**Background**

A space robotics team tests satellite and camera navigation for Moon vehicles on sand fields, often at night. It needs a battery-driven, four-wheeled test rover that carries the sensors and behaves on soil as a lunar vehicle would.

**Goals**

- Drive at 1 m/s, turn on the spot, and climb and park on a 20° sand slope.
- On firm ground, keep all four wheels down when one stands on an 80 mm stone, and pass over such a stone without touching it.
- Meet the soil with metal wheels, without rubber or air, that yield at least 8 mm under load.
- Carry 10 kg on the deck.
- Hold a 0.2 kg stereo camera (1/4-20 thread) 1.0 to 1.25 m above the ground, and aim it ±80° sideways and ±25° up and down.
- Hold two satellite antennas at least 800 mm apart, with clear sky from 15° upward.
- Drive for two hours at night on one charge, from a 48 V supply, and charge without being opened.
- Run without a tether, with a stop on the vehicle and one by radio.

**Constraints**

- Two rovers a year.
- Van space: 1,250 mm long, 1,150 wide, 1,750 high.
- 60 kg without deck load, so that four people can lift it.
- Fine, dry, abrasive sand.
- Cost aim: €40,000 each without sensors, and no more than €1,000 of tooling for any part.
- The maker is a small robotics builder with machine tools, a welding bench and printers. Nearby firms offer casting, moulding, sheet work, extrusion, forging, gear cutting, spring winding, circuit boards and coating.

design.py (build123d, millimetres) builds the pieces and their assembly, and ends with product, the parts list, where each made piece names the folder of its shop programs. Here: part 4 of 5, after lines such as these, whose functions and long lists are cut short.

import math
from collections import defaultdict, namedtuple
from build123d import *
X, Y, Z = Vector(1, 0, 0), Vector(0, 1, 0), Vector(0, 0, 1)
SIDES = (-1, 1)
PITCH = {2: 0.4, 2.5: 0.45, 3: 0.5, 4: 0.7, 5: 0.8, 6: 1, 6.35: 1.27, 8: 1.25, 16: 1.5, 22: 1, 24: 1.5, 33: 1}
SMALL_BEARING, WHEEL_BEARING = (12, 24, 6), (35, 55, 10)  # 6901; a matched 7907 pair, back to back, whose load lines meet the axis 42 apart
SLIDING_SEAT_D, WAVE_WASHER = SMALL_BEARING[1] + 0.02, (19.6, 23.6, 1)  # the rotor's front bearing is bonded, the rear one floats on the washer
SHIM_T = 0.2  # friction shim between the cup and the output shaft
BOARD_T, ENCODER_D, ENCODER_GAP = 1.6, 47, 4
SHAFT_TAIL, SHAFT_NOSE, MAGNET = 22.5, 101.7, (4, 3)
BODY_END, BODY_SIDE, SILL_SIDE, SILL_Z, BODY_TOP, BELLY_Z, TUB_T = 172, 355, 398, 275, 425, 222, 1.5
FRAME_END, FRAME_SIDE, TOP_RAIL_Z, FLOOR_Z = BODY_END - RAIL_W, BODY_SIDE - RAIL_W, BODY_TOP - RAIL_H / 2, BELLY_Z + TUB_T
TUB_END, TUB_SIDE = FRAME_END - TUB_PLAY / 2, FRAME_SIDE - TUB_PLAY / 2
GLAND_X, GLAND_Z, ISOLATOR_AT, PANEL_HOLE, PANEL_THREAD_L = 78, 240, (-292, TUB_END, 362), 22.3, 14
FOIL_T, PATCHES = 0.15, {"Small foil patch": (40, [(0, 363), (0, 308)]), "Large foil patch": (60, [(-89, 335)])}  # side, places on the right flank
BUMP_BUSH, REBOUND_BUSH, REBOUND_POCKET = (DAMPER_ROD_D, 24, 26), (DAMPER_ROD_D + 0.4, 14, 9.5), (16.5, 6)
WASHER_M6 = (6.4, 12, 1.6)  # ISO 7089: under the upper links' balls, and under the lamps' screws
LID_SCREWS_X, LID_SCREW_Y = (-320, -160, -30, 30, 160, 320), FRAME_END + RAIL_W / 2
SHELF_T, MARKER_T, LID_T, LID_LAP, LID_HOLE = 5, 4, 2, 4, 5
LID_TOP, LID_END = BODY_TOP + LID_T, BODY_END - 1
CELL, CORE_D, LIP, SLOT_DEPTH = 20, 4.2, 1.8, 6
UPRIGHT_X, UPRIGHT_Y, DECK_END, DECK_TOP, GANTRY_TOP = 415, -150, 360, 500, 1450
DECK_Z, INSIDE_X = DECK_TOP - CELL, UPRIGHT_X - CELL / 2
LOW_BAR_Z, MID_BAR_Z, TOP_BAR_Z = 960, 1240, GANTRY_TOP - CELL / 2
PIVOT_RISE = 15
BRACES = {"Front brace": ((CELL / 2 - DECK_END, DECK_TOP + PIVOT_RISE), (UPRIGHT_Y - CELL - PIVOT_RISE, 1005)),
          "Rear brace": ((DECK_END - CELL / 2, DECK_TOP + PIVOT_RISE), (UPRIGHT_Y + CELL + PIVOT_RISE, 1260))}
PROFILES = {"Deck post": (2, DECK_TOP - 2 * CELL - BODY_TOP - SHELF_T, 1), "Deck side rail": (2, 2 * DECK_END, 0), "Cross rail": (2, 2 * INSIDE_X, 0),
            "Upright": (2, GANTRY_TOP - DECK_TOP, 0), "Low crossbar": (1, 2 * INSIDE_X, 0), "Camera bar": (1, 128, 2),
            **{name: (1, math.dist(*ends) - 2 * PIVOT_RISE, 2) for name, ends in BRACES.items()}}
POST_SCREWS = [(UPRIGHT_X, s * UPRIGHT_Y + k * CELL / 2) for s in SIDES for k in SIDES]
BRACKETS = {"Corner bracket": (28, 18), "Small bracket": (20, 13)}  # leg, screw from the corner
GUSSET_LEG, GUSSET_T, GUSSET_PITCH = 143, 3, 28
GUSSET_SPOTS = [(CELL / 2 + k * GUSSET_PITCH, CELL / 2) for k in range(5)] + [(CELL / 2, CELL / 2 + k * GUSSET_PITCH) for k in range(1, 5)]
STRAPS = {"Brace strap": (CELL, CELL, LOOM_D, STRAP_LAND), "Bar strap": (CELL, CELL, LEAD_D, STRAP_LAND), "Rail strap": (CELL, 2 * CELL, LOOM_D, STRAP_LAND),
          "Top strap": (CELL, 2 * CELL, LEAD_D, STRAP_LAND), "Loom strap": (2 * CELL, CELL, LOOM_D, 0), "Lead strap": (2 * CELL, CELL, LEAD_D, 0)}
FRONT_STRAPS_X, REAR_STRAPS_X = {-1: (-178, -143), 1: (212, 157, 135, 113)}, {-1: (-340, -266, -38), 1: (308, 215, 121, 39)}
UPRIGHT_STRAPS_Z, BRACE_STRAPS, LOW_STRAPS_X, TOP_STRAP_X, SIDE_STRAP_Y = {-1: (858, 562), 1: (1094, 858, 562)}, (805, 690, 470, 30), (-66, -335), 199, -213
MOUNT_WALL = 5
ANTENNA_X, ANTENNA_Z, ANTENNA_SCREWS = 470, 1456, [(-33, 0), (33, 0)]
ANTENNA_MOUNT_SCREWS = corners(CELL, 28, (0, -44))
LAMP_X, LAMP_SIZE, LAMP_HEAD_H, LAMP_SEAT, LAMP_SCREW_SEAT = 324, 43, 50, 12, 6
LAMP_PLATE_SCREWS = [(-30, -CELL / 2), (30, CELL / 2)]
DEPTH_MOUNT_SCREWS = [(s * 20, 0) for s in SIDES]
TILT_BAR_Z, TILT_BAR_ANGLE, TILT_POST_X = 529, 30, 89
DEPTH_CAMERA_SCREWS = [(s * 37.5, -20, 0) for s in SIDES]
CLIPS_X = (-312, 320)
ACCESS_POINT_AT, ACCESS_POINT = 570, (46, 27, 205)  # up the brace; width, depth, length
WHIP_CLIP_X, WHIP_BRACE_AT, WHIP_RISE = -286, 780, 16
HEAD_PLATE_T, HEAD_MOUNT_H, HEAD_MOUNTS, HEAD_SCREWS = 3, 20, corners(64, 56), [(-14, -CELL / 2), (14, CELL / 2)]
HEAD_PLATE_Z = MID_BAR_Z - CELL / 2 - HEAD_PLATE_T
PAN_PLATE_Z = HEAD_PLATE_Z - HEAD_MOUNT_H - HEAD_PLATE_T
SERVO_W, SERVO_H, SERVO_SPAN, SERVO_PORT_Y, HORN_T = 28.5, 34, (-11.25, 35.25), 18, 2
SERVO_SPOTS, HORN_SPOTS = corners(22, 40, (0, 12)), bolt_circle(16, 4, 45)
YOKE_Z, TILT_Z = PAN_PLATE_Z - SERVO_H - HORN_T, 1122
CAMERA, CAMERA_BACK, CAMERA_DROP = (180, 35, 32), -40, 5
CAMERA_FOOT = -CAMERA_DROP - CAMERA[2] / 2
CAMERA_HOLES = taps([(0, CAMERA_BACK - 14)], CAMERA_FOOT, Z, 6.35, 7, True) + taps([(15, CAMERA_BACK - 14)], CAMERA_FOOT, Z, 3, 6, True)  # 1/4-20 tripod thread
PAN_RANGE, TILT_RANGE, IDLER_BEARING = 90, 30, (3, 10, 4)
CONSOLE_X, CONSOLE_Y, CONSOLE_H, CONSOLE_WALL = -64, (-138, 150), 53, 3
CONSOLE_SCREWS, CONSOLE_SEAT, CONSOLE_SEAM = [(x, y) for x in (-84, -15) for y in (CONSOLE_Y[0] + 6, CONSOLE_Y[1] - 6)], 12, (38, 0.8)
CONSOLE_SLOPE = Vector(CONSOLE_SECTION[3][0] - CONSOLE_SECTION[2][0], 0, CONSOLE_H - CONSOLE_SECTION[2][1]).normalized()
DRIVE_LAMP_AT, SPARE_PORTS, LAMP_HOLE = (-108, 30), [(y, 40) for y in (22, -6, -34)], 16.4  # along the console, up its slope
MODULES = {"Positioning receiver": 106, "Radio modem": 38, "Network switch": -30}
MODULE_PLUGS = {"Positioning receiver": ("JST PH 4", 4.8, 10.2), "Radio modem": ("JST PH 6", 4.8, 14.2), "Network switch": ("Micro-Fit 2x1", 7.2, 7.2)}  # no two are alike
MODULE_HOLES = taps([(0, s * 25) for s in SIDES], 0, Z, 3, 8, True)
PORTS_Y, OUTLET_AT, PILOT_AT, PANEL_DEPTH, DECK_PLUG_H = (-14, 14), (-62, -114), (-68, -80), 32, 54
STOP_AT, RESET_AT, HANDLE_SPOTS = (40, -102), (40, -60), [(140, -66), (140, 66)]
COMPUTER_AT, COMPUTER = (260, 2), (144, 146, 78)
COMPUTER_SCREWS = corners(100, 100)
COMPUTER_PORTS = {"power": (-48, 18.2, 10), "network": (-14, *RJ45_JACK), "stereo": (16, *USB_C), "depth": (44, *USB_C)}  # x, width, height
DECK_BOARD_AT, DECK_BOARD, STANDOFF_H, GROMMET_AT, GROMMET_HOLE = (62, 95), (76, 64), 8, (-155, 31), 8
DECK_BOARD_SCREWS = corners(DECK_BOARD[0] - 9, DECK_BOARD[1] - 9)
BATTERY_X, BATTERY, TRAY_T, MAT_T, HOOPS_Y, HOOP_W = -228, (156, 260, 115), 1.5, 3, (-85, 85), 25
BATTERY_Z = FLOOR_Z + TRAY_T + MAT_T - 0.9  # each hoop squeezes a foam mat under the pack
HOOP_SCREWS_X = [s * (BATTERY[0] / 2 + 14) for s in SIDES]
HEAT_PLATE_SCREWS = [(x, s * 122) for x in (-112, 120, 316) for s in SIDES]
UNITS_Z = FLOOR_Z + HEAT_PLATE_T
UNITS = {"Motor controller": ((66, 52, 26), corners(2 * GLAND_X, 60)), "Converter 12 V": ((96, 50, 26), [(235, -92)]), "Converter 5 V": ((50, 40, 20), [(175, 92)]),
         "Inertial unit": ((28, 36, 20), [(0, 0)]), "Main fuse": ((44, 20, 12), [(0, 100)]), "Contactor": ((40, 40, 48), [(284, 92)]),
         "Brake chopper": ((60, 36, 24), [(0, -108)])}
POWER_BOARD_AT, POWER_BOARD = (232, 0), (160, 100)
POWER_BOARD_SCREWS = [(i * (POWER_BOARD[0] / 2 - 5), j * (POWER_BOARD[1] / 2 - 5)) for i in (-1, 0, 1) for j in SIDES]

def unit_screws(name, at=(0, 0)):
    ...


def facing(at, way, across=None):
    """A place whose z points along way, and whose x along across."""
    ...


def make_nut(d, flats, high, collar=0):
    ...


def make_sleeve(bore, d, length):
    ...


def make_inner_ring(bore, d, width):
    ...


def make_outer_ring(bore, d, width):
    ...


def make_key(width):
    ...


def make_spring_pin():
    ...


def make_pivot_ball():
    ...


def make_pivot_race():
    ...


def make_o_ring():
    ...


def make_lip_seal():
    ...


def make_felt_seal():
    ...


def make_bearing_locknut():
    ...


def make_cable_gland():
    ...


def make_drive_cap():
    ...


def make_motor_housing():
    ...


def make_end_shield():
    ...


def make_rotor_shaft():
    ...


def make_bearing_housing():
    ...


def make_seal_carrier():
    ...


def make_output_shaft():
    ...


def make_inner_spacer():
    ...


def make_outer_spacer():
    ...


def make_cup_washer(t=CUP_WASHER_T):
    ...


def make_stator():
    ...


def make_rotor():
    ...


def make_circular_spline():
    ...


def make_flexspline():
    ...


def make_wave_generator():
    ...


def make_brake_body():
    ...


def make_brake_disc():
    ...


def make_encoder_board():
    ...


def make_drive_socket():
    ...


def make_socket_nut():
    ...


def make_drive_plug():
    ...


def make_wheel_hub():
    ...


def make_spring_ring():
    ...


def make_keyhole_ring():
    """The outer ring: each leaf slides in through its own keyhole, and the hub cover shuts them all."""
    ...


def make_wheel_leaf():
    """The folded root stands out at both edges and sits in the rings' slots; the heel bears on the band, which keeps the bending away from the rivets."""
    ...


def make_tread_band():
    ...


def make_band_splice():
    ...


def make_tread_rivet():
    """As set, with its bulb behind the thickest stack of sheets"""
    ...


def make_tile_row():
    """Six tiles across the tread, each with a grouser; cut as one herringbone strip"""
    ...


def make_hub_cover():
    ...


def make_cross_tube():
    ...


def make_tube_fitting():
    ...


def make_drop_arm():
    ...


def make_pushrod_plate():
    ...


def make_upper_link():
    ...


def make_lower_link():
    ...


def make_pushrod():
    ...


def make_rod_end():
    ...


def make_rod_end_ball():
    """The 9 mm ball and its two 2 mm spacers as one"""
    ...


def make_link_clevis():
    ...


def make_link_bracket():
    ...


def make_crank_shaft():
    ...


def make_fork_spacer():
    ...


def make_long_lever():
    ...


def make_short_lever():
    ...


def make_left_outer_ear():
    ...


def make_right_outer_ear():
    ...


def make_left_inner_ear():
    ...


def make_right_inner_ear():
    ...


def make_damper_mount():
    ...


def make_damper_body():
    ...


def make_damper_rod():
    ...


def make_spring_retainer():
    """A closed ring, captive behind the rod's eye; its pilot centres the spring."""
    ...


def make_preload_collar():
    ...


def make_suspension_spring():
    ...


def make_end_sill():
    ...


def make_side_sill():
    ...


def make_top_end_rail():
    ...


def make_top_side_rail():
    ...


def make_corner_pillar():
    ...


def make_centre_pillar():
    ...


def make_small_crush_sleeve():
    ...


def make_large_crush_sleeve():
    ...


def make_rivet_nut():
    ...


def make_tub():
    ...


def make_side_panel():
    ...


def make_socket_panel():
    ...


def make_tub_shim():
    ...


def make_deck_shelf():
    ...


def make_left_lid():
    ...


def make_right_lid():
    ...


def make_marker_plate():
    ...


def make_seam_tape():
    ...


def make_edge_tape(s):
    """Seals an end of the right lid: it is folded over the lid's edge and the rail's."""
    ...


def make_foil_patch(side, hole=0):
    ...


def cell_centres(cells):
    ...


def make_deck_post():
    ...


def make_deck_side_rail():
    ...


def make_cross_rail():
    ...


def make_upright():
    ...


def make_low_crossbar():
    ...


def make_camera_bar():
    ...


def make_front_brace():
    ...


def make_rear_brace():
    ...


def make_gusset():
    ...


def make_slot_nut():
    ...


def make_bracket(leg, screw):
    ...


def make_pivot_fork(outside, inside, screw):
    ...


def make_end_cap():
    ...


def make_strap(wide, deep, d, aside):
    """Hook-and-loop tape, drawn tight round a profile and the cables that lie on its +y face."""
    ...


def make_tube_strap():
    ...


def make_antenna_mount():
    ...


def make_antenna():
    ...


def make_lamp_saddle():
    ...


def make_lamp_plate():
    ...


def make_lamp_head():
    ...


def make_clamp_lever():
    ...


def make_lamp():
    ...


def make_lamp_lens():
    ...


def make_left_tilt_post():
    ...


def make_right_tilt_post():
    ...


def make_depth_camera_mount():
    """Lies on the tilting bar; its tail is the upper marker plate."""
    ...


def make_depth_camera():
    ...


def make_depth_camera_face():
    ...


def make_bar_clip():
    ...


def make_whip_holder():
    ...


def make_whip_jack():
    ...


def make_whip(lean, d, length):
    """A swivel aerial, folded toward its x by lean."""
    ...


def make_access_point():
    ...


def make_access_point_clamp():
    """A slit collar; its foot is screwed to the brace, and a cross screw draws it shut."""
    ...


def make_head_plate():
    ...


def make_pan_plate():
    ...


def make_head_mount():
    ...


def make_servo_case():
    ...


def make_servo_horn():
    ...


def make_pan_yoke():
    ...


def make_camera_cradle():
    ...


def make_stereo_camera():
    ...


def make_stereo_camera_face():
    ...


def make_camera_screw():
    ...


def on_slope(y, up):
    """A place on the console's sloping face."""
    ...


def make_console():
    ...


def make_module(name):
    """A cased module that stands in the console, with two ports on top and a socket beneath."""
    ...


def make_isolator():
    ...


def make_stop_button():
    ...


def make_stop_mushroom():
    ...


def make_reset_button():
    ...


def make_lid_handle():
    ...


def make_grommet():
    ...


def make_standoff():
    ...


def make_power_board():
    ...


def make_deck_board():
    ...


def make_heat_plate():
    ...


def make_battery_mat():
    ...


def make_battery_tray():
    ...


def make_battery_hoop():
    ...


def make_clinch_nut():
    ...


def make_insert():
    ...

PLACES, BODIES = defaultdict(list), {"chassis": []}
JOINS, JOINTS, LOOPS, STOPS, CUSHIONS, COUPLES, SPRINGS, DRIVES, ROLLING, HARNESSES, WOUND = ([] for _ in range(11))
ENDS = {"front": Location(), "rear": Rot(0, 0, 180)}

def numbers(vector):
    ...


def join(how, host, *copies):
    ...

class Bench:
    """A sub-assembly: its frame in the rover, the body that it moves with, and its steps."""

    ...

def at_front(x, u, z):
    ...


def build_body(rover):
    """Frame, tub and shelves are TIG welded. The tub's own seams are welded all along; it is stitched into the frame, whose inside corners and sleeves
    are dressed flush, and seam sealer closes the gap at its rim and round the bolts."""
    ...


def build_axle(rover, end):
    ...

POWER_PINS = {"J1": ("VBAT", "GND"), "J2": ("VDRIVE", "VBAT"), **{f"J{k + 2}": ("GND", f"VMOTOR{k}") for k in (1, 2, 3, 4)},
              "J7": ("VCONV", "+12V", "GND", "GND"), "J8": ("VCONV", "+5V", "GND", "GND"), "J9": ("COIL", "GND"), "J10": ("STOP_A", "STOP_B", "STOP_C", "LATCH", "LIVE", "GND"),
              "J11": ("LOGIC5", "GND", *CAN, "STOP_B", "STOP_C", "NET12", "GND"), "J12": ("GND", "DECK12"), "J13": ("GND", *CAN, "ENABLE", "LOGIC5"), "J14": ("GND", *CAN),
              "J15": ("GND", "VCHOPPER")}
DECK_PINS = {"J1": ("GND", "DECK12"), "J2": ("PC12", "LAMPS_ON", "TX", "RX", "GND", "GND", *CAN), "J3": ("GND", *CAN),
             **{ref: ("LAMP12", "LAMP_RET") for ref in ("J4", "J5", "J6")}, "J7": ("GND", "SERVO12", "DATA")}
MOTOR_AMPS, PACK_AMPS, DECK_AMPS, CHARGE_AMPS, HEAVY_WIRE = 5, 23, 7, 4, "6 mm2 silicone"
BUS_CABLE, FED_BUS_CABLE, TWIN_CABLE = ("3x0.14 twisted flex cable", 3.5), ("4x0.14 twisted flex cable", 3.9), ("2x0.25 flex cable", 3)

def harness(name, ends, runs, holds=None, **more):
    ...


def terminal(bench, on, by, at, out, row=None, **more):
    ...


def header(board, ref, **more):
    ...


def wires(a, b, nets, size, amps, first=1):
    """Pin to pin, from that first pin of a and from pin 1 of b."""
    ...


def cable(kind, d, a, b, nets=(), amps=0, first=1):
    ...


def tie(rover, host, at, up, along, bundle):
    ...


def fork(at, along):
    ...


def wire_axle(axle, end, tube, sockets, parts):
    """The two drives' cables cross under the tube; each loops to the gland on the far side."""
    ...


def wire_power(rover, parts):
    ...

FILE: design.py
def wire_lids(rover):
    """From the power board up to both lids, long enough to plug in with a lid held open."""
    board, wall = "Power board-1", TUB_END - TUB_T
    side = tie(rover, "Tub-1", (40, wall, 380), -Y, X, 3.5)
    front, rear = (tie(rover, "Tub-1", (170, s * wall, 330), -Y * s, X, 7.5) for s in SIDES)

    def behind(on, by, spot, z):
        return terminal(rover, on, by, (*spot, z), -Z, X, pitch=8)
    stops, console = POWER_PINS["J10"], LID_TOP + CONSOLE_H
    harness("Buttons and outlet", {"buttons": header(board, "J10"), "supply": header(board, "J12"), "stop": behind("Stop button-1", "ferrule", STOP_AT, LID_TOP - PANEL_DEPTH),
                                   "reset": behind("Reset button-1", "ferrule", RESET_AT, LID_TOP - PANEL_DEPTH),
                                   "outlet": behind("Deck outlet-1", "solder", OUTLET_AT, console - PANEL_DEPTH), "pilot": behind("Pilot lamp-1", "lead", PILOT_AT, console - PANEL_THREAD_L),
                                   "lamp": terminal(rover.within(Pos(0, 0, LID_TOP) * on_slope(*DRIVE_LAMP_AT)), "Drive lamp-1", "lead", (0, 0, -PANEL_THREAD_L), -Z, X, pitch=2)},
            [["buttons", 240, [250, -90, 325], "wall"], ["supply", 225, [270, -100, 320], "wall"],
             ["wall", 205, [70, -110, 315], "stop"], ["wall", 215, [70, -80, 320], "reset"],
             ["wall", 360, [20, -128, 300], [-55, -118, 350], "outlet"], ["outlet", 105, [-65, -95, 415], "pilot"], ["wall", 350, [20, -100, 305], [-40, -100, 360], [-42, -106, 425], "lamp"]],
            {"wall": front}, after=rear["tie"],
            cables=[cable(*TWIN_CABLE, "buttons", "stop", stops[:2], 0.1), cable(*TWIN_CABLE, "buttons", "reset", stops[2:4], 0.1, 3)],
            wires=wires("supply", "outlet", POWER_PINS["J12"], "AWG16 silicone", DECK_AMPS) + wires("outlet", "pilot", POWER_PINS["J12"], "AWG18 silicone", 0.02)
            + wires("buttons", "lamp", stops[4:], "AWG24 silicone", 0.01, 5))
    nets = POWER_PINS["J11"]
    modules = {name: terminal(rover, name + "-1", MODULE_PLUGS[name][0], (CONSOLE_X, y, LID_TOP), -Z, Y) for name, y in MODULES.items()}
    harness("Console", {"board": header(board, "J11"), **modules},
            [["board", 280, [300, 60, 335], [240, 135, 335], "wall", 305, [40, 110, 310], [-50, 50, 315], "fork"],
             *[["fork", length, name] for name, length in zip(MODULES, (105, 75, 120))]],
            {"wall": rear, "fork": fork((CONSOLE_X, MODULES["Radio modem"], 355), Z)}, after=rear["tie"],
            cables=[cable("6x0.14 twisted flex cable", 4.5, "board", "Radio modem", nets[:6], 0.8), cable(*FED_BUS_CABLE, "Radio modem", "Positioning receiver", nets[:4], 0.4),
                    cable(*TWIN_CABLE, "board", "Network switch", nets[6:], 1.2, 7)])
    harness("Deck CAN", {"board": header(board, "J14"), "deck": header("Deck board-1", "J3", fitted_in_place=True)},
            [["board", 375, [225, 0, 345], [130, 120, 378], "wall", 280, [-125, 70, 375], [*GROMMET_AT, 400], "grommet", 320, [-130, 18, 490], [CONSOLE_X, 4, 505], [10, 50, 490], "deck"]],
            {"wall": side, "grommet": {"by": "Grommet-1", "at": [*GROMMET_AT, LID_TOP - LID_T / 2], "along": numbers(Z)}},
            after=rear["tie"], cables=[cable(*BUS_CABLE, "board", "deck", POWER_PINS["J14"], 0.05)])


def console_port(module, k):
    coax = module != "Network switch"
    at = (CONSOLE_X, MODULES[module] + PORTS_Y[k], LID_TOP + CONSOLE_H + 1 + 6 * coax)
    return {"on": module + "-1", "by": "SMA" if coax else "RJ45", "at": list(at), "out": numbers(Z), "row": numbers(X)}


def computer_port(name, by):
    at = (COMPUTER_AT[0] + COMPUTER_PORTS[name][0], COMPUTER_AT[1] - COMPUTER[1] / 2, LID_TOP + COMPUTER[2] / 2)
    return {"on": "Computer front-1", "by": by, "at": list(at), "out": numbers(-Y), "row": numbers(X)}


def wire_deck(rover):
    plug = rover.fit("Deck plug", Pos(*OUTLET_AT, LID_TOP + CONSOLE_H))
    join("press", "Deck outlet-1", plug)  # a push-pull latch holds it
    harness("Deck supply", {"outlet": terminal(rover, "Deck outlet-1", "push-pull 2", (*OUTLET_AT, LID_TOP + CONSOLE_H + DECK_PLUG_H), Z, drawn=plug, amps=20, mm2=2.5),
                            "board": header("Deck board-1", "J1")},
            [["outlet", 370, [-45, -85, 590], [15, 30, 570], "board"]], cables=[cable("2x1.5 flex cable", 6.9, "outlet", "board", DECK_PINS["J1"], DECK_AMPS)])
    supply, signal = (cable(kind, 5, "board", "computer", DECK_PINS["J2"], amps) for kind, amps in (("2x0.75 flex cable", 3.4), ("6x0.14 screened twisted-pair flex cable", 0.1)))
    supply["cores"] = supply["cores"][::4]
    del signal["cores"][::4]  # its drain wire shares the signal ground's pin
    harness("Computer", {"board": header("Deck board-1", "J2"), "computer": computer_port("power", "Mini-Fit 2x4")},
            [["board", 225, [120, 105, 485], [164, 70, 450], "tie", 190, [164, -100, 445], [188, -126, 460], "computer"]],
            {"tie": tie(rover, "Left lid-1", (166, -20, LID_TOP), Z, Y, 8.5)}, cables=[supply, signal])
    harness("Patch lead", {"switch": console_port("Network switch", 0), "computer": computer_port("network", "RJ45")},
            [["switch", 450, [-25, -40, 548], [90, -50, 520], [175, -135, 490], [220, -152, 470], "computer"]], cables=[cable("yellow Cat6", 4.5, "switch", "computer")])


def strapped(holds, lengths):
    """A run through these holds in turn."""
    return [item for pair in zip(holds, lengths) for item in pair] + [list(holds)[-1]]


def wire_aerials(rails, ends):
    """Down the rear braces, along the rear rail and over to the console."""
    def way_down(s, rail_straps):
        return {**{f"brace {k}": rails["Rear brace", s].strap("Brace strap" if s < 0 or k == 3 else "Bar strap", station, -X * s) for k, station in enumerate(BRACE_STRAPS)},
                **{f"rail {k}": rails["rear"].strap("Rail strap", INSIDE_X + x, Z) for k, x in enumerate(rail_straps)}}
    holds = way_down(-1, REAR_STRAPS_X[-1])
    harness("Right aerials", {"antenna": ends["antenna", -1], "upright whip": ends["whip", 0], "leaning whip": ends["whip", 1], "receiver": console_port("Positioning receiver", 1),
                              "modem 1": console_port("Radio modem", 0), "modem 2": console_port("Radio modem", 1)},
            [["antenna", 288, [-455, -85, 1420], [-405, -112, 1290], "brace 0"], ["upright whip", 165, [-350, -122, 1262], [-390, -108, 1245], "brace 0"],
             ["leaning whip", 125, [-432, -42, 1172], [-408, -30, 1166], "brace 1"], strapped(holds, (116, 222, 444, 100, 75, 230)), ["rail 2", 210, [-2, 318, 520], [-40, 255, 545], "fork"],
             ["fork", 110, "receiver"], ["fork", 215, [-82, 90, 552], "modem 1"], ["fork", 180, [-74, 105, 545], "modem 2"]], {**holds, "fork": fork((-68, 200, 548), Y)},
            cables=[cable("coax RG174", 2.8, a, b) for a, b in (("antenna", "receiver"), ("upright whip", "modem 1"), ("leaning whip", "modem 2"))])
    holds = way_down(1, REAR_STRAPS_X[1])
    under_case = rails["Rear brace", 1].tie(330, -rails["Rear brace", 1].along.cross(X), CELL / 2 + 2.5)
    harness("Left aerials", {"antenna": ends["antenna", 1], "access point": ends["access point"], "receiver": console_port("Positioning receiver", 0),
                             "switch": console_port("Network switch", 1)},
            [["antenna", 288, [455, -85, 1420], [405, -112, 1290], "brace 0"], ["access point", 152, "under case", 304, [401, 240, 660], "brace 3"], strapped(holds, (116, 222, 444, 130, 94, 95, 83)),
             ["rail 3", 185, [8, 300, 512], "fork"], ["fork", 150, [-45, 125, 538], "receiver"], ["fork", 260, [-30, 80, 535], [-55, 15, 545], "switch"]],
            {**holds, "under case": under_case, "fork": fork((-15, 200, 525), Y)},
            cables=[cable("coax RG174", 2.8, "antenna", "receiver"), cable("black Cat6", 4, "access point", "switch", amps=0.4)])


def wire_front(rover, rails, ends):
    """Lamps, cameras and servos: down the uprights, round to the front rail and back over the left lid."""
    board, lamp_nets, bus = "Deck board-1", DECK_PINS["J4"], DECK_PINS["J7"]

    def way_down(s):
        strap = "Loom strap" if s < 0 else "Lead strap"
        return {**{f"upright {k}": rails["upright", s].strap(strap, z - DECK_TOP, -X * s) for k, z in enumerate(UPRIGHT_STRAPS_Z[s])},
                "side": rails["side", s].strap(strap, DECK_END + SIDE_STRAP_Y, -X * s),
                **{f"rail {k}": rails["front"].strap("Loom strap", INSIDE_X + x, Y) for k, x in enumerate(FRONT_STRAPS_X[s])},
                "lid": tie(rover, "Left lid-1", (96 + 12 * s, -110, LID_TOP), Z, Y, 6)}

    def round_corner(s):
        return [[s * 388, -295, DECK_Z], [s * 335, -326, DECK_Z]]
    pan = [terminal(rover, "Servo case-1", "JST EH 3", (s * SERVO_W / 2, UPRIGHT_Y + SERVO_PORT_Y, PAN_PLATE_Z - SERVO_H / 2), X * s, Z, keyed="any order works") for s in SIDES]
    tilt = terminal(rover, "Servo case-2", "JST EH 3", (0, UPRIGHT_Y + SERVO_W / 2, TILT_Z + SERVO_PORT_Y), Y, X, keyed="any order works")
    harness("Tilt servo", {"pan": pan[1], "tilt": tilt}, [["pan", 160, [45, -105, 1180], [15, -85, 1150], "tilt"]], wires=wires("pan", "tilt", bus, "AWG24 silicone", 0.5))
    holds = {**way_down(-1), **{f"low {k}": rails["low"].strap("Bar strap", INSIDE_X + x, Y) for k, x in enumerate(LOW_STRAPS_X)},
             **{f"middle {k}": rails["middle"].tie(INSIDE_X + x, Y, CELL + 2) for k, x in enumerate((-110, -350))}, "fork": fork((40, -250, 465), (1, 0.5, 0))}
    harness("Right front", {"camera": ends["stereo"], "servo": pan[0], "lamp": ends["lamp", -1], "computer": computer_port("stereo", "USB-C"), "bus": header(board, "J7"),
                            "lamp plug": header(board, "J4")},
            [["camera", 260, [40, -175, 1020], [15, -140, 955], "low 0", 270, "low 1", 150, [-392, -143, 930], "upright 0"],
             ["servo", 120, [-60, -118, 1205], "middle 0", 241, "middle 1", 420, [-396, -132, 1195], [-400, -138, 960], "upright 0"],
             ["upright 0", 299, "upright 1", 130, [-400, -162, 500], "side", 315, *round_corner(-1), "rail 0", 35, "rail 1", 215, [-90, -318, 478], "fork"],
             ["lamp", 225, [-300, -298, 578], [-255, -318, 505], "rail 0"], ["fork", 330, [235, -190, 462], "computer"], ["fork", 165, [80, -190, 448], "lid"],
             ["lid", 240, [80, -20, 445], [40, 45, 482], "bus"], ["lid", 235, [85, -15, 445], [60, 50, 480], "lamp plug"]], holds,
            cables=[cable("USB flex cable", 3.5, "camera", "computer", amps=0.4), cable("3x0.25 flex cable", 3.2, "bus", "servo", bus, 1),
                    cable(*TWIN_CABLE, "lamp plug", "lamp", lamp_nets, 0.85)])
    holds = {**way_down(1), "top": rails["top"].strap("Top strap", INSIDE_X + TOP_STRAP_X, -Y), "corner": rails["upright", 1].tie(MID_BAR_Z - 30 - DECK_TOP, -Y, CELL + 2)}
    harness("Left front", {"top lamp": ends["lamp", 0], "lamp": ends["lamp", 1], "camera": ends["depth"], "computer": computer_port("depth", "USB-C"),
                           "top plug": header(board, "J5"), "lamp plug": header(board, "J6")},
            [["top lamp", 285, [45, -108, 1538], [95, -160, 1490], [135, -177, 1445], "top", 368, [320, -180, 1420], [400, -181, 1340], "corner", 124, [405, -174, 1160], "upright 0"],
             ["upright 0", 240, [400, -140, 965], "upright 1", 298, "upright 2", 130, [400, -162, 500], "side", 280, *round_corner(1), "rail 0", 55, "rail 1", 22, "rail 2", 22, "rail 3"],
             ["lamp", 200, [300, -298, 578], [265, -318, 505], "rail 0"], ["rail 0", 300, [280, -285, 475], "computer"],
             ["camera", 355, [-80, -382, 480], [-60, -375, 415], [0, -360, 400], [45, -332, 440], [75, -326, 476], "rail 3"], ["rail 3", 260, [84, -305, 484], [105, -200, 455], "lid"],
             ["lid", 230, [104, -10, 445], [76, 48, 478], "top plug"], ["lid", 230, [110, -5, 445], [88, 50, 476], "lamp plug"]], holds,
            cables=[cable("black USB cable", 3.5, "camera", "computer", amps=0.6), cable(*TWIN_CABLE, "top plug", "top lamp", lamp_nets, 0.85),
                    cable(*TWIN_CABLE, "lamp plug", "lamp", lamp_nets, 0.85)])


def build_power(rover):
    """Everything in the tub; gives the copies that wires end on."""
    parts = {"glands": {}}
    for end, frame in ENDS.items():
        for s in SIDES:
            parts["glands"][end, s], = rover.within(frame).screws("Cable gland", [at_front(s * GLAND_X, TUB_END, GLAND_Z)], way=-Y)
            rover.within(frame).screws("Gland nut", [at_front(s * GLAND_X, TUB_END - TUB_T, GLAND_Z)], way=Y)
    plate = rover.aside("power plate")
    plate.fit("Heat plate", Pos(0, 0, FLOOR_Z))
    for name, (_, spots) in UNITS.items():
        for x, y in spots:
            parts[name, x > 0, y > 0] = parts[name] = plate.fit(name, Location((x, y, UNITS_Z), (0, 0, 180 * (y > 0))))
        plate.screws("Cap screw M3x6", [spot for at in spots for spot in unit_screws(name, at)], UNITS_Z + 3)
    board = plate.within(Pos(*POWER_BOARD_AT, UNITS_Z))
    board.screws("Standoff", POWER_BOARD_SCREWS)
    board.fit("Power board", Pos(0, 0, STANDOFF_H))
    board.screws("Cap screw M3x6", POWER_BOARD_SCREWS, STANDOFF_H + BOARD_T)
    rover.take(plate, Z, 220)
    rover.screws("Button screw M4x6", HEAT_PLATE_SCREWS, BELLY_Z, -Z)
    tray = rover.fit("Battery tray", Pos(BATTERY_X, 0, FLOOR_Z))
    rover.by_way_of(Z * 50, X * 15, Z * 170)
    join("glue", tray, *rover.fit_all("Battery mat", [Pos(BATTERY_X, y, FLOOR_Z + TRAY_T) for y in HOOPS_Y], Z, 220))
    pack = Bench("battery", Pos(BATTERY_X, 0, BATTERY_Z))
    join("glue", pack.fit("Battery"), pack.fit("Lifting loop", way=Y, travel=160))
    rover.take(pack, Z, 220)
    for k, y in enumerate(HOOPS_Y):
        hoop = Bench(f"battery hoop {k + 1}", Pos(BATTERY_X, y, FLOOR_Z + TRAY_T))
        join("press", hoop.fit("Battery hoop"), *hoop.screws("Clinch nut M4", [(x, 0) for x in HOOP_SCREWS_X], TRAY_T))
        rover.take(hoop)
        rover.by_way_of(Z * 50, Y * -y / 2, Z * 170)
        rover.screws("Button screw M4x8", [(BATTERY_X + x, y) for x in HOOP_SCREWS_X], BELLY_Z, -Z)
    return parts


def build_lids(rover):
    left = Bench("left lid", Pos(0, 0, LID_TOP))
    left.fit("Left lid", Pos(0, 0, -LID_T))
    left.step([left.place("Stop button", Pos(*STOP_AT)), left.place("Stop mushroom", Pos(*STOP_AT))], Z, 60)
    left.fit("Reset button", Pos(*RESET_AT))
    left.fit_all("Panel nut", [facing((*spot, -LID_T), -Z) for spot in (STOP_AT, RESET_AT)], -Z)
    left.fit("Lid handle", Pos(HANDLE_SPOTS[0][0], 0))
    left.screws("Button screw M6x12", HANDLE_SPOTS, -LID_T, -Z)
    computer = left.within(Pos(*COMPUTER_AT))
    computer.step([computer.place("Computer"), computer.place("Computer front"), computer.place("Computer back", Rot(0, 0, 180))], Z, 60)
    computer.screws("Button screw M4x10", COMPUTER_SCREWS, -LID_T, -Z)
    board = left.within(Pos(*DECK_BOARD_AT))
    board.screws("Board spacer", DECK_BOARD_SCREWS)
    board.fit("Deck board", Pos(0, 0, ENCODER_GAP))
    board.screws("Cap screw M3x12", DECK_BOARD_SCREWS, ENCODER_GAP + BOARD_T)
    board.screws("Lock nut M3", DECK_BOARD_SCREWS, -LID_T, -Z)

    right = Bench("right lid", Pos(0, 0, LID_TOP))
    right_lid = right.fit("Right lid", Pos(0, 0, -LID_T))
    right.fit("Grommet", Pos(*GROMMET_AT, -LID_T))
    join("glue", right_lid, right.fit("Grommet patch", Pos(*GROMMET_AT)))
    for name, y in MODULES.items():
        right.fit(name, Pos(CONSOLE_X, y))
        right.screws("Cap screw M3x8", [(CONSOLE_X, y + h.at.Y) for h in MODULE_HOLES], -LID_T, -Z)
    console = right.aside("console")
    join("snap", console.fit("Console"), *console.fit_all("Port cover", [on_slope(*spot) for spot in SPARE_PORTS], Y.cross(CONSOLE_SLOPE)))
    for piece, nut, at in (("Drive lamp", "Gland nut", on_slope(*DRIVE_LAMP_AT)), ("Pilot lamp", "Gland nut", Pos(*PILOT_AT, CONSOLE_H)),
                           ("Deck outlet", "Panel nut", Pos(*OUTLET_AT, CONSOLE_H))):
        console.within(at).fit(piece)
        console.within(at).fit(nut, facing((0, 0, -CONSOLE_WALL), -Z), -Z, PANEL_DEPTH)
    right.take(console)
    right.screws("Cap screw M4x20", CONSOLE_SCREWS, CONSOLE_SEAT)
    right.by_way_of(Z * 70)
    right.screws("Lock nut M4", CONSOLE_SCREWS, -LID_T, -Z)
    rover.take(right)
    rover.take(left)
    rover.fit("Marker plate", Pos(0, 0, LID_TOP))
    join("glue", "Left lid-1", rover.fit("Seam tape", Pos(0, 0, LID_TOP)))
    join("glue", right_lid, rover.fit("Front edge tape"), rover.fit("Rear edge tape"))
    under_marker = [(x, -LID_SCREW_Y) for x in LID_SCREWS_X[2:4]]
    rover.screws("Button screw M4x16", under_marker, LID_TOP + MARKER_T)
    rover.screws("Button screw M4x12", [(x, s * LID_SCREW_Y) for x in LID_SCREWS_X for s in SIDES if (x, s * LID_SCREW_Y) not in under_marker], LID_TOP)


class Rail:
    """A length of profile; its slot nuts are slid in from the end before it is fitted."""

    def __init__(self, bench, piece, start, along, across, way):
        self.bench, self.start, self.along, self.length, self.nuts = bench, Vector(start), along, PROFILES[piece][1], None
        self.group = bench.aside(f"{piece.lower()} {len(PLACES[piece]) + 1}")
        self.copy = self.group.fit(piece, facing(start, along, across))
        bench.take(self.group, way)

    def bolt(self, spots, way, grip=3):
        """M4 screws through grip into nuts; spots lie on the profile's face."""
        if self.nuts is None:
            self.nuts = []
            self.group.steps.insert(1, {"put": self.nuts, "from": self.bench.way(self.along), "travel": self.length + 10})
        self.nuts += [self.group.place("Slot nut", facing(spot, way, self.along)) for spot in spots]
        self.bench.screws(f"Button screw M4x{grip + 5}", [Vector(spot) + way * grip for spot in spots], way=way)

    def strap(self, piece, station, side):
        """A strap at that distance along the rail; gives the hold for the cables on that side."""
        middle, across, (_, deep, d, aside) = self.start + self.along * station, side.cross(self.along), STRAPS[piece]
        copy = self.bench.place(piece, facing(middle, self.along, across))
        WOUND.append(copy)
        join("tie", self.copy, copy)  # closed by its hooks
        return {"by": copy, "at": numbers(middle + side * (deep + d) / 2 + across * aside), "along": numbers(self.along)}

    def tie(self, station, side, off):
        return {"tie": self.copy, "at": numbers(self.start + self.along * station + side * off), "along": numbers(self.along)}


def bracket(rover, piece, corner, first, first_face, second, second_face):
    """An angle in the corner between two rails' faces."""
    screw, corner = BRACKETS[piece][1], Vector(corner)
    rover.fit(piece, facing(corner, first_face, second_face), second_face, 35)
    for rail, face, along in ((first, first_face, second_face), (second, second_face, first_face)):
        rail.bolt([corner + along * screw], face)
        rover.by_way_of(face * 9, second_face * 35)


def build_brace(rover, name, s, rail, upright):
    foot, top = (Vector(s * UPRIGHT_X, *end) for end in BRACES[name])
    along, face = (top - foot).normalized(), Y * math.copysign(1, foot.Y)
    for host, at, way in ((rail, foot, Z), (upright, top, face)):
        rover.fit("Pivot base", facing(at - way * PIVOT_RISE, way, X), way)
        host.bolt([at - way * PIVOT_RISE], way)
    brace = Rail(rover, name, foot + along * PIVOT_RISE, along, X, Z + face)
    for at, way in ((foot, -along), (top, along)):
        brace.group.fit("Pivot eye", facing(at - way * PIVOT_RISE, way, X), way)
        brace.group.screws("Cap screw M5x16", [at - way * (PIVOT_RISE - 3)], way=way)
    rover.screws("Button screw M4x25", [at + X * s * CELL / 2 for at in (foot, top)], way=X * s)
    rover.screws("Lock nut M4", [at - X * s * CELL / 2 for at in (foot, top)], way=-X * s)
    return brace


def build_frame(rover):
    rails = {}
    for s, hand in zip(SIDES, ("right", "left")):
        x, trestle = s * UPRIGHT_X, rover.aside(hand + " trestle")  # on the bench, where a driver reaches the brackets' screws
        side = rails["side", s] = Rail(trestle, "Deck side rail", (x, -DECK_END, DECK_Z), Y, Z, Z)
        for y in (UPRIGHT_Y, -UPRIGHT_Y):
            post = Rail(trestle, "Deck post", (x, y, BODY_TOP + SHELF_T), Z, Y, -Z)
            for k in SIDES:
                bracket(trestle, "Corner bracket", (x, y + k * CELL, DECK_TOP - 2 * CELL), side, -Z, post, Y * k)
        join("press", side.copy, *[trestle.fit("End cap", facing((x, k * DECK_END, DECK_Z), Y * k, Z), Y * k) for k in SIDES])
        rover.take(trestle)
        rover.screws("Cap screw M5x16", [(x, y) for _, y in POST_SCREWS], BODY_TOP, -Z)
        side.bench = rover
    for name, k in (("front", -1), ("rear", 1)):
        rails[name] = Rail(rover, "Cross rail", (-INSIDE_X, k * (DECK_END - CELL / 2), DECK_Z), X, Z, Z)
        for s in SIDES:
            for c in cell_centres(2):
                bracket(rover, "Corner bracket", (s * INSIDE_X, k * (DECK_END - CELL), DECK_Z + c), rails[name], -Y * k, rails["side", s], -X * s)
    for s in SIDES:
        rails["upright", s] = Rail(rover, "Upright", (s * UPRIGHT_X, UPRIGHT_Y, DECK_TOP), Z, Y, Z)
        for k in SIDES:
            bracket(rover, "Corner bracket", (s * UPRIGHT_X, UPRIGHT_Y + k * CELL, DECK_TOP), rails["side", s], Z, rails["upright", s], Y * k)
    for name, piece, z, slots in (("low", "Low crossbar", LOW_BAR_Z, [-CELL / 2]), ("middle", "Cross rail", MID_BAR_Z, cell_centres(2))):
        rails[name] = Rail(rover, piece, (-INSIDE_X, UPRIGHT_Y + sum(slots), z), X, Y, -Y)
        for s in SIDES:
            for c in slots:
                bracket(rover, "Small bracket", (s * INSIDE_X, UPRIGHT_Y + c, z + CELL / 2), rails[name], Z, rails["upright", s], -X * s)
    rails["top"] = Rail(rover, "Cross rail", (-INSIDE_X, UPRIGHT_Y, TOP_BAR_Z), X, Y, Z)
    for s in SIDES:
        for k in SIDES:
            corner = Vector(s * (UPRIGHT_X + CELL / 2), UPRIGHT_Y + k * CELL, GANTRY_TOP)
            rover.fit("Gusset", facing(corner + Y * k * GUSSET_T / 2, -Y * s, -X * s), Y * k)
            rails["top"].bolt([corner - X * s * a - Z * b for a, b in GUSSET_SPOTS if a > CELL], Y * k)
            rails["upright", s].bolt([corner - X * s * a - Z * b for a, b in GUSSET_SPOTS if a < CELL], Y * k)
        for name in BRACES:
            rails[name, s] = build_brace(rover, name, s, rails["side", s], rails["upright", s])
    return rails


def build_lamp(rover, name, mount, at, lever_side, lever_way):
    lamp = Bench(name, Pos(*at))
    lamp.fit(mount)
    head = lamp.place("Lamp head", Location((0, 0, LAMP_SEAT), (0, 0, 90 - 90 * lever_side)))
    lamp.step([head, lamp.place("Clamp lever", facing((lever_side * 11.5, 0, LAMP_SEAT + 18), X * lever_side, lever_way))], Z, 30)
    lamp.screws("Washer M6", [(0, 0)], LAMP_SCREW_SEAT, -Z)
    lamp.screws("Button screw M6x16", [(0, 0)], LAMP_SCREW_SEAT - WASHER_M6[2], -Z)
    seat = LAMP_SEAT + LAMP_HEAD_H
    case = lamp.place("Lamp", Pos(0, 0, seat))
    lamp.step([case, lamp.place("Lamp lens", facing((0, 4 - LAMP_SIZE / 2, seat + LAMP_SIZE / 2), -Y))], Z, 30)
    rover.take(lamp)
    return {"on": case, "by": "lead", "at": lamp.point((0, LAMP_SIZE / 2, seat + LAMP_SIZE / 2)), "out": numbers(Y)}


def build_whip(rover, rail, piece, at, face, along, toward):
    seat = rover.within(facing(at, face, along))
    seat.fit("Whip holder")
    rail.bolt([at], face, MOUNT_WALL)
    jack = seat.fit("Whip jack", facing((9, 0, WHIP_RISE), X), -X, 15)
    rover.fit(piece, facing(seat.point((12, 0, WHIP_RISE)), along, toward), along, 15)
    return {"on": jack, "by": "lead", "at": seat.point((-1, 0, WHIP_RISE)), "out": seat.way(-X)}


def build_sensors(rover, rails):
    """Gives the cable end of each sensor."""
    # Ball heads, aerial swivels and the camera bar are aimed once and stay clamped; they have no joints here
    ends, rail_y = {}, CELL / 2 - DECK_END
    for s, hand in zip(SIDES, ("right", "left")):
        mount = Bench(hand + " antenna mount", Location((s * (UPRIGHT_X + CELL / 2), UPRIGHT_Y, ANTENNA_Z), (0, 0, 90 - 90 * s)))
        seat = mount.within(Pos(ANTENNA_X - UPRIGHT_X - CELL / 2, 0, 0))
        join("press", mount.fit("Antenna mount"), *seat.screws("Insert M4", ANTENNA_SCREWS))  # knurled and set with heat
        ends["antenna", s] = {"on": seat.fit("Antenna"), "by": "lead", "at": [s * ANTENNA_X, UPRIGHT_Y + 31, ANTENNA_Z + 6], "out": numbers(Y)}
        seat.screws("Button screw M4x10", ANTENNA_SCREWS, 4)
        rover.take(mount, X * s)
        rails["upright", s].bolt([mount.point((0, *spot)) for spot in ANTENNA_MOUNT_SCREWS], X * s, MOUNT_WALL)
        ends["lamp", s] = build_lamp(rover, hand + " lamp", "Lamp saddle", (s * LAMP_X, rail_y, DECK_TOP), s, Z)
        rails["front"].bolt([(s * LAMP_X, -DECK_END, DECK_Z + c) for c in cell_centres(2)], -Y, MOUNT_WALL)
        rover.fit(hand.title() + " tilt post", Pos(s * TILT_POST_X, rail_y, DECK_TOP))
        rails["front"].bolt([(s * TILT_POST_X, -DECK_END, DECK_Z + c) for c in cell_centres(2)], -Y, MOUNT_WALL)
    ends["lamp", 0] = build_lamp(rover, "top lamp", "Lamp plate", (0, UPRIGHT_Y, GANTRY_TOP), -1, -Y)
    rails["top"].bolt([(x, UPRIGHT_Y + y, GANTRY_TOP) for x, y in LAMP_PLATE_SCREWS], Z, MOUNT_WALL)

    tilted, half = rover.within(Location((0, rail_y, TILT_BAR_Z), (TILT_BAR_ANGLE, 0, 0))), PROFILES["Camera bar"][1] / 2
    bar = Rail(tilted, "Camera bar", (-half, 0, 0), X, Y, Z)
    for s in SIDES:
        tilted.screws("Cap screw M5x20", [(s * (half + 10), 0)], way=X * s)
        tilted.by_way_of(X * s * 50)
    depth = tilted.aside("depth camera")
    depth.fit("Depth camera mount")
    camera = depth.place("Depth camera")
    depth.step([camera, depth.place("Depth camera face")], -Y, 30)
    depth.screws("Button screw M4x10", [(x, y + 5, z) for x, y, z in DEPTH_CAMERA_SCREWS], way=Y)
    tilted.take(depth)
    bar.bolt([(*spot, CELL / 2) for spot in DEPTH_MOUNT_SCREWS], Z, MOUNT_WALL)
    ends["depth"] = {"on": camera, "by": "lead", "at": tilted.point((-48.5, -CELL - 12, 0)), "out": numbers(-X)}

    for x in CLIPS_X:
        rover.fit("Bar clip", Pos(x, UPRIGHT_Y - CELL, MID_BAR_Z), -Y)
        rails["middle"].bolt([(x, UPRIGHT_Y - CELL, MID_BAR_Z)], -Y, MOUNT_WALL)
    ends["whip", 0] = build_whip(rover, rails["middle"], "Upright whip", (WHIP_CLIP_X, UPRIGHT_Y + CELL / 2, MID_BAR_Z + CELL / 2), Z, X, Z)
    brace = rails["Rear brace", -1]
    back = brace.along.cross(X)
    ends["whip", 1] = build_whip(rover, brace, "Leaning whip", brace.start + brace.along * WHIP_BRACE_AT - X * CELL / 2, -X, brace.along, -X + back * 0.4)

    brace = rails["Rear brace", 1]
    foot = brace.start + brace.along * ACCESS_POINT_AT - back * CELL / 2
    seat = rover.within(facing(foot - back * (ACCESS_POINT[1] / 2 + 5 + MOUNT_WALL), brace.along, X))
    clamp = seat.fit("Access point clamp", way=-Y, travel=30)
    brace.bolt([foot + brace.along * s * 25 for s in SIDES], -back, MOUNT_WALL)
    case = seat.fit("Access point", Pos(0, 0, -70), -Z, 170)
    seat.screws("Cap screw M3x20", [(7, -ACCESS_POINT[1] / 2 - 8)], way=X)
    seat.screws("Lock nut M3", [(-7, -ACCESS_POINT[1] / 2 - 8)], way=-X)
    join("clamp", clamp, case)
    for s, toward in zip(SIDES, (-X + Y * 0.8, X * 0.25 + Y)):
        seat.fit("Access point aerial", facing((s * 12, 0, ACCESS_POINT[2] - 70), Z, toward))
        seat.by_way_of(Z * 8, X * s * 60)
    ends["access point"] = {"on": case, "by": "RJ45", "at": seat.point((0, 0, -70)), "out": seat.way(-Z), "row": numbers(X)}
    return ends

def build_head(rover, bar):
    seat = rover.within(Pos(0, UPRIGHT_Y, 0))
    seat.fit("Head plate", Pos(0, 0, HEAD_PLATE_Z), -Z)
    bar.bolt([(x, UPRIGHT_Y + y, MID_BAR_Z - CELL / 2) for x, y in HEAD_SCREWS], -Z)
    head = seat.aside("camera head")
    head.fit("Pan plate", Pos(0, 0, PAN_PLATE_Z))
    head.screws("Head mount", HEAD_MOUNTS, PAN_PLATE_Z + HEAD_PLATE_T)
    head.screws("Cap screw M3x8", HEAD_MOUNTS, PAN_PLATE_Z, -Z)

    def servo(name, place, on, axis, swing):
        unit = [head.place("Servo case", place, on), head.place("Servo horn", place, name)]
        head.step(unit, -Z, 40)
        head.joint(name, "hinge", on, name, place.position, axis, range=[-swing, swing])
        DRIVES.append({"joint": name, "by": unit, "rated": 1, "peak": 4.1, "speed": 60})
    servo("pan", Pos(0, 0, PAN_PLATE_Z - SERVO_H / 2), "chassis", Z, PAN_RANGE)
    head.screws("Cap screw M2.5x6", SERVO_SPOTS, PAN_PLATE_Z + HEAD_PLATE_T)
    head.fit("Pan yoke", Pos(0, 0, YOKE_Z), -Z, body="pan")
    head.screws("Cap screw M2x6", HORN_SPOTS, YOKE_Z - 3, -Z, "pan")
    servo("tilt", facing((0, 0, TILT_Z), X, Y), "pan", X, TILT_RANGE)
    for s in SIDES:
        head.screws("Cap screw M2.5x6", [(s * (SERVO_H / 2 + 3), k * 11, TILT_Z + SERVO_SPOTS[1][1]) for k in SIDES], way=X * s, body="pan")
    cradle, inside = head.within(Pos(0, 0, TILT_Z), "tilt"), SERVO_H / 2 + HORN_T
    frame = cradle.fit("Camera cradle", way=-Y)
    cradle.screws("Cap screw M2x6", [(-inside - 3, *spot) for spot in HORN_SPOTS], way=-X)
    join("glue", frame, cradle.bearing("Idler bearing", facing((inside, 0, 0), X), "pan", X)[1])
    cradle.screws("Cap screw M3x10", [(inside + IDLER_BEARING[2], 0)], way=X, body="pan")
    camera = cradle.place("Stereo camera")
    cradle.step([camera, cradle.place("Stereo camera face")], -Y, 40)
    cradle.screws("Camera screw", [tuple(CAMERA_HOLES[0].at)[:2]], CAMERA_FOOT - 4, -Z)
    cradle.screws("Cap screw M3x8", [tuple(CAMERA_HOLES[1].at)[:2]], CAMERA_FOOT - 4, -Z)
    seat.take(head, -Z, 40)
    seat.screws("Cap screw M3x8", HEAD_MOUNTS, HEAD_PLATE_Z + HEAD_PLATE_T)
    seat.by_way_of(Z * 40)
    return {"on": camera, "by": "lead", "at": cradle.point((32, CAMERA_BACK - 8, CAMERA_FOOT)), "out": numbers(-Z)}


def build_rover():
    rover = Bench("rover")
    build_body(rover)
    axles = {end: build_axle(rover.within(frame), end) for end, frame in ENDS.items()}
    parts = build_power(rover)
    for end, frame in ENDS.items():
        wire_axle(rover.within(frame, end + " axle"), end, *axles[end], parts)
    wire_power(rover, parts)
    wire_lids(rover)
    build_lids(rover)
    rails = build_frame(rover)
    ends = build_sensors(rover, rails)
    ends["stereo"] = build_head(rover, rails["middle"])
    wire_deck(rover)
    wire_aerials(rails, ends)
    wire_front(rover, rails, ends)
    rover.steps.append({"put": WOUND, "in_place": "wound"})
    return rover


ALLOY, EXTRUDED, SHEET, STAINLESS, BRIGHT = "aluminium 6061-T6", "aluminium 6063-T6", "aluminium 5052-H32", "stainless steel 304", "aluminium"
SPRING_STRIP = "stainless spring steel 301"
GREY, DARK, BLACK, WHITE = "#5a5f61 plastic", "#2f3234 plastic", "black plastic", "white plastic"
MOTOR = "frameless brushless motor kit 60 mm with Hall sensors, 48 V 210 W, 0.5 N m, 4000 rpm"
REDUCER = "strain wave gear set, cup type, size 20, ratio 50, 25 N m"
BRAKE = "power-off holding brake 46 mm, 0.5 N m, 24 V 7 W"
ROD_END = "rod end M6, male, right-hand, bore 6, 6 kN, with two 2 mm spacers"
WHEEL_PAIR = "angular contact ball bearing 7907-2RS, 25 degrees, matched for light preload, 35 x 55 x 10"
PIVOT = "spherical plain bearing GE12-UK, PTFE lined, 12 x 22 x 10"
DAMPER = "coil-over damper 186 x 44 with threaded body, bump and rebound rubbers"
SERVO = "serial bus servo 28.5 x 46.5 x 34, 12 V, 4.1 N m stall, 4096 steps"
INLET = "two-pole charge socket 22 mm with leads and screw-on dust cap, 60 V 10 A, IP67"


def threads(drillings, male):
    listed = [{"male": False, "d": h.d, "pitch": PITCH[h.d], "from": numbers(h.at), "to": numbers(h.at + h.way * h.depth)} for h in drillings if h.tapped]
    listed += [{"male": True, "d": d, "pitch": PITCH[d], "from": [sum(x), 0, z0], "to": [sum(x), 0, z1]} for d, z0, z1, *x in male]
    return {"threads": listed} if listed else {}


def made(folder, material, finish, drillings=(), male=(), **more):
    return {"folder": folder, "material": material, "finish": finish, **threads(drillings, male), **more}


def bought(name, material, finish, grams, drillings=(), male=(), **more):
    return {"bought": name, "material": material, "finish": finish, "grams": grams, **threads(drillings, male), **more}


def copies(piece, shape):
    return [place * shape for place in PLACES[piece]]


if __name__ == "__main__":
    rover = build_rover()
    assembly = Compound(children=[
        *copies("Drive cap", make_drive_cap()),  # Drive cap
        *copies("Motor housing", make_motor_housing()),  # Motor housing
        *copies("Bearing housing", make_bearing_housing()),  # Bearing housing
        *copies("Seal carrier", make_seal_carrier()),  # Seal carrier
        *copies("Wheel hub", make_wheel_hub()),  # Wheel hub
        *copies("Spring ring", make_spring_ring()),  # Spring ring
        *copies("Keyhole ring", make_keyhole_ring()),  # Keyhole ring
        *copies("Hub cover", make_hub_cover()),  # Hub cover
        *copies("Cross tube", make_cross_tube()),  # Cross tube
        *copies("Tube fitting", make_tube_fitting()),  # Tube fitting
        *copies("Drop arm", make_drop_arm()),  # Drop arm
        *copies("Pushrod plate", make_pushrod_plate()),  # Pushrod plate
        *copies("Upper link", make_upper_link()),  # Upper link
        *copies("Lower link", make_lower_link()),  # Lower link
        *copies("Pushrod", make_pushrod()),  # Pushrod
        *copies("Left outer ear", make_left_outer_ear()),  # Left outer ear
        *copies("Right outer ear", make_right_outer_ear()),  # Right outer ear
        *copies("Left inner ear", make_left_inner_ear()),  # Left inner ear
        *copies("Right inner ear", make_right_inner_ear()),  # Right inner ear
        *copies("Damper mount", make_damper_mount()),  # Damper mount
        *copies("Link clevis", make_link_clevis()),  # Link clevis
        *copies("End shield", make_end_shield()),  # End shield
        *copies("Rotor shaft", make_rotor_shaft()),  # Rotor shaft
        *copies("Output shaft", make_output_shaft()),  # Output shaft
        *copies("Inner spacer", make_inner_spacer()),  # Inner spacer
        *copies("Outer spacer", make_outer_spacer()),  # Outer spacer
        *copies("Cup washer", make_cup_washer()),  # Cup washer
        *copies("Wheel leaf", make_wheel_leaf()),  # Wheel leaf
        *copies("Tread band", make_tread_band()),  # Tread band
        *copies("Band splice", make_band_splice()),  # Band splice
        *copies("Tile row", make_tile_row()),  # Tile row
        *copies("Tread rivet", make_tread_rivet()),  # Tread rivet
        *copies("Crank shaft", make_crank_shaft()),  # Crank shaft
        *copies("Long lever", make_long_lever()),  # Long lever
        *copies("Short lever", make_short_lever()),  # Short lever
        *copies("Fork spacer", make_fork_spacer()),  # Fork spacer
        *copies("Encoder board", make_encoder_board()),  # Encoder board
        *copies("Suspension spring", make_suspension_spring()),  # Suspension spring
        *copies("End sill", make_end_sill()),  # End sill
        *copies("Side sill", make_side_sill()),  # Side sill
        *copies("Top end rail", make_top_end_rail()),  # Top end rail
        *copies("Top side rail", make_top_side_rail()),  # Top side rail
        *copies("Corner pillar", make_corner_pillar()),  # Corner pillar
        *copies("Centre pillar", make_centre_pillar()),  # Centre pillar
        *copies("Tub", make_tub()),  # Tub
        *copies("Side panel", make_side_panel()),  # Side panel
        *copies("Socket panel", make_socket_panel()),  # Socket panel
        *copies("Tub shim", make_tub_shim()),  # Tub shim
        *copies("Link bracket", make_link_bracket()),  # Link bracket
        *copies("Deck shelf", make_deck_shelf()),  # Deck shelf
        *copies("Stator", make_stator()),  # Stator
        *copies("Rotor", make_rotor()),  # Rotor
        *copies("Circular spline", make_circular_spline()),  # Circular spline
        *copies("Flexspline", make_flexspline()),  # Flexspline
        *copies("Wave generator", make_wave_generator()),  # Wave generator
        *copies("Brake body", make_brake_body()),  # Brake body
        *copies("Brake disc", make_brake_disc()),  # Brake disc
        *copies("Small bearing inner ring", make_inner_ring(*SMALL_BEARING)),  # Small bearing inner ring
        *copies("Small bearing outer ring", make_outer_ring(*SMALL_BEARING)),  # Small bearing outer ring
        *copies("Wheel bearing inner ring", make_inner_ring(*WHEEL_BEARING)),  # Wheel bearing inner ring
        *copies("Wheel bearing outer ring", make_outer_ring(*WHEEL_BEARING)),  # Wheel bearing outer ring
        *copies("Encoder magnet", make_sleeve(0, *MAGNET)),  # Encoder magnet
        *copies("Brake key", make_key(2)),  # Brake key
        *copies("Reducer key", make_key(3)),  # Reducer key
        *copies("Board spacer", make_sleeve(3.2, 6, ENCODER_GAP)),  # Board spacer
        *copies("Shaft end washer", make_sleeve(3.2, 12, 1)),  # Shaft end washer
        *copies("Lip seal", make_lip_seal()),  # Lip seal
        *copies("Felt seal", make_felt_seal()),  # Felt seal
        *copies("Wave washer", make_sleeve(*WAVE_WASHER)),  # Wave washer
        *copies("Friction shim", make_cup_washer(SHIM_T)),  # Friction shim
        *copies("Bearing locknut", make_bearing_locknut()),  # Bearing locknut
        *copies("Cap O-ring", make_o_ring()),  # Cap O-ring
        *copies("Drive socket", make_drive_socket()),  # Drive socket
        *copies("Socket nut", make_socket_nut()),  # Socket nut
        *copies("Rod end", make_rod_end()),  # Rod end
        *copies("Rod end ball", make_rod_end_ball()),  # Rod end ball
        *copies("Spring pin", make_spring_pin()),  # Spring pin
        *copies("Pivot bearing inner ring", make_pivot_ball()),  # Pivot bearing inner ring
        *copies("Pivot bearing outer ring", make_pivot_race()),  # Pivot bearing outer ring
        *copies("Damper body", make_damper_body()),  # Damper body
        *copies("Damper rod", make_damper_rod()),  # Damper rod
        *copies("Spring retainer", make_spring_retainer()),  # Spring retainer
        *copies("Preload collar", make_preload_collar()),  # Preload collar
        *copies("Stop bush", make_sleeve(*BUMP_BUSH)),  # Stop bush
        *copies("Rebound bush", make_sleeve(*REBOUND_BUSH)),  # Rebound bush
        *copies("Washer M6", make_sleeve(*WASHER_M6)),  # Washer M6
        *copies("Lock nut M6", make_nut(6, 10, 5.2, 1.8)),  # Lock nut M6
        *copies("Jam nut M6", make_nut(6, 10, 3)),  # Jam nut M6
        *copies("Deck post", make_deck_post()),  # Deck post
        *copies("Deck side rail", make_deck_side_rail()),  # Deck side rail
        *copies("Cross rail", make_cross_rail()),  # Cross rail
        *copies("Upright", make_upright()),  # Upright
        *copies("Low crossbar", make_low_crossbar()),  # Low crossbar
        *copies("Camera bar", make_camera_bar()),  # Camera bar
        *copies("Front brace", make_front_brace()),  # Front brace
        *copies("Rear brace", make_rear_brace()),  # Rear brace
        *copies("Left lid", make_left_lid()),  # Left lid
        *copies("Right lid", make_right_lid()),  # Right lid
        *copies("Battery tray", make_battery_tray()),  # Battery tray
        *copies("Battery hoop", make_battery_hoop()),  # Battery hoop
        *copies("Gusset", make_gusset()),  # Gusset
        *copies("Marker plate", make_marker_plate()),  # Marker plate
        *copies("Head plate", make_head_plate()),  # Head plate
        *copies("Pan plate", make_pan_plate()),  # Pan plate
        *copies("Heat plate", make_heat_plate()),  # Heat plate
        *copies("Battery mat", make_battery_mat()),  # Battery mat
        *copies("Lamp saddle", make_lamp_saddle()),  # Lamp saddle
        *copies("Lamp plate", make_lamp_plate()),  # Lamp plate
        *copies("Depth camera mount", make_depth_camera_mount()),  # Depth camera mount
        *copies("Bar clip", make_bar_clip()),  # Bar clip
        *copies("Whip holder", make_whip_holder()),  # Whip holder
        *copies("Access point clamp", make_access_point_clamp()),  # Access point clamp
        *copies("Antenna mount", make_antenna_mount()),  # Antenna mount
        *copies("Console", make_console()),  # Console
        *copies("Left tilt post", make_left_tilt_post()),  # Left tilt post
        *copies("Right tilt post", make_right_tilt_post()),  # Right tilt post
        *copies("Pan yoke", make_pan_yoke()),  # Pan yoke
        *copies("Camera cradle", make_camera_cradle()),  # Camera cradle
        *copies("Power board", make_power_board()),  # Power board
        *copies("Deck board", make_deck_board()),  # Deck board
        *copies("Drive plug", make_drive_plug()),  # Drive plug
        *copies("Cable gland", make_cable_gland()),  # Cable gland
        *copies("Gland nut", make_nut(16, 19, 3)),  # Gland nut
        *copies("Panel nut", make_sleeve(22, 28, 3)),  # Panel nut
        *copies("Slot nut", make_slot_nut()),  # Slot nut
        *copies("Corner bracket", make_bracket(*BRACKETS["Corner bracket"])),  # Corner bracket
        *copies("Small bracket", make_bracket(*BRACKETS["Small bracket"])),  # Small bracket
        *copies("Pivot base", make_pivot_fork(CELL, 14, 4)),  # Pivot base
        *copies("Pivot eye", make_pivot_fork(14, 9, 5)),  # Pivot eye
        *copies("End cap", make_end_cap()),  # End cap
        *copies("Brace strap", make_strap(*STRAPS["Brace strap"])),  # Brace strap
        *copies("Bar strap", make_strap(*STRAPS["Bar strap"])),  # Bar strap
        *copies("Rail strap", make_strap(*STRAPS["Rail strap"])),  # Rail strap
        *copies("Top strap", make_strap(*STRAPS["Top strap"])),  # Top strap
        *copies("Loom strap", make_strap(*STRAPS["Loom strap"])),  # Loom strap
        *copies("Lead strap", make_strap(*STRAPS["Lead strap"])),  # Lead strap
        *copies("Tube strap", make_tube_strap()),  # Tube strap
        *copies("Lock nut M5", make_nut(5, 8, 4.7, 1.5)),  # Lock nut M5
        *copies("Lock nut M4", make_nut(4, 7, 3.2, 1.8)),  # Lock nut M4
        *copies("Lock nut M3", make_nut(3, 5.5, 2.4, 1.6)),  # Lock nut M3
        *copies("Clinch nut M4", make_clinch_nut()),  # Clinch nut M4
        *copies("Insert M4", make_insert()),  # Insert M4
        *copies("Standoff", make_standoff()),  # Standoff
        *copies("Grommet", make_grommet()),  # Grommet
        *copies("Rivet nut", make_rivet_nut()),  # Rivet nut
        *copies("Seam tape", make_seam_tape()),  # Seam tape
        *copies("Front edge tape", make_edge_tape(-1)),  # Front edge tape
        *copies("Rear edge tape", make_edge_tape(1)),  # Rear edge tape
        *copies("Small foil patch", make_foil_patch(PATCHES["Small foil patch"][0])),  # Small foil patch
        *copies("Large foil patch", make_foil_patch(PATCHES["Large foil patch"][0])),  # Large foil patch
        *copies("Grommet patch", make_foil_patch(75, 12.5)),  # Grommet patch
        *copies("Small crush sleeve", make_small_crush_sleeve()),  # Small crush sleeve
        *copies("Large crush sleeve", make_large_crush_sleeve()),  # Large crush sleeve
        *copies("Antenna", make_antenna()),  # Antenna
        *copies("Lamp", make_lamp()),  # Lamp
        *copies("Lamp lens", make_lamp_lens()),  # Lamp lens
        *copies("Lamp head", make_lamp_head()),  # Lamp head
        *copies("Clamp lever", make_clamp_lever()),  # Clamp lever
        *copies("Depth camera", make_depth_camera()),  # Depth camera
        *copies("Depth camera face", make_depth_camera_face()),  # Depth camera face
        *copies("Stereo camera", make_stereo_camera()),  # Stereo camera
        *copies("Stereo camera face", make_stereo_camera_face()),  # Stereo camera face
        *copies("Camera screw", make_camera_screw()),  # Camera screw
        *copies("Whip jack", make_whip_jack()),  # Whip jack
        *copies("Upright whip", make_whip(90, 10, 98)),  # Upright whip
        *copies("Leaning whip", make_whip(26, 10, 84)),  # Leaning whip
        *copies("Access point", make_access_point()),  # Access point
        *copies("Access point aerial", make_whip(46, 13, 112)),  # Access point aerial
        *copies("Head mount", make_head_mount()),  # Head mount
        *copies("Servo case", make_servo_case()),  # Servo case
        *copies("Servo horn", make_servo_horn()),  # Servo horn
        *copies("Idler bearing inner ring", make_inner_ring(*IDLER_BEARING)),  # Idler bearing inner ring
        *copies("Idler bearing outer ring", make_outer_ring(*IDLER_BEARING)),  # Idler bearing outer ring
        *copies("Positioning receiver", make_module("Positioning receiver")),  # Positioning receiver
        *copies("Radio modem", make_module("Radio modem")),  # Radio modem
        *copies("Network switch", make_module("Network switch")),  # Network switch
        *copies("Isolator", make_isolator()),  # Isolator
        *copies("Stop button", make_stop_button()),  # Stop button
        *copies("Stop mushroom", make_stop_mushroom()),  # Stop mushroom
        *copies("Reset button", make_reset_button()),  # Reset button
        *copies("Lid handle", make_lid_handle()),  # Lid handle
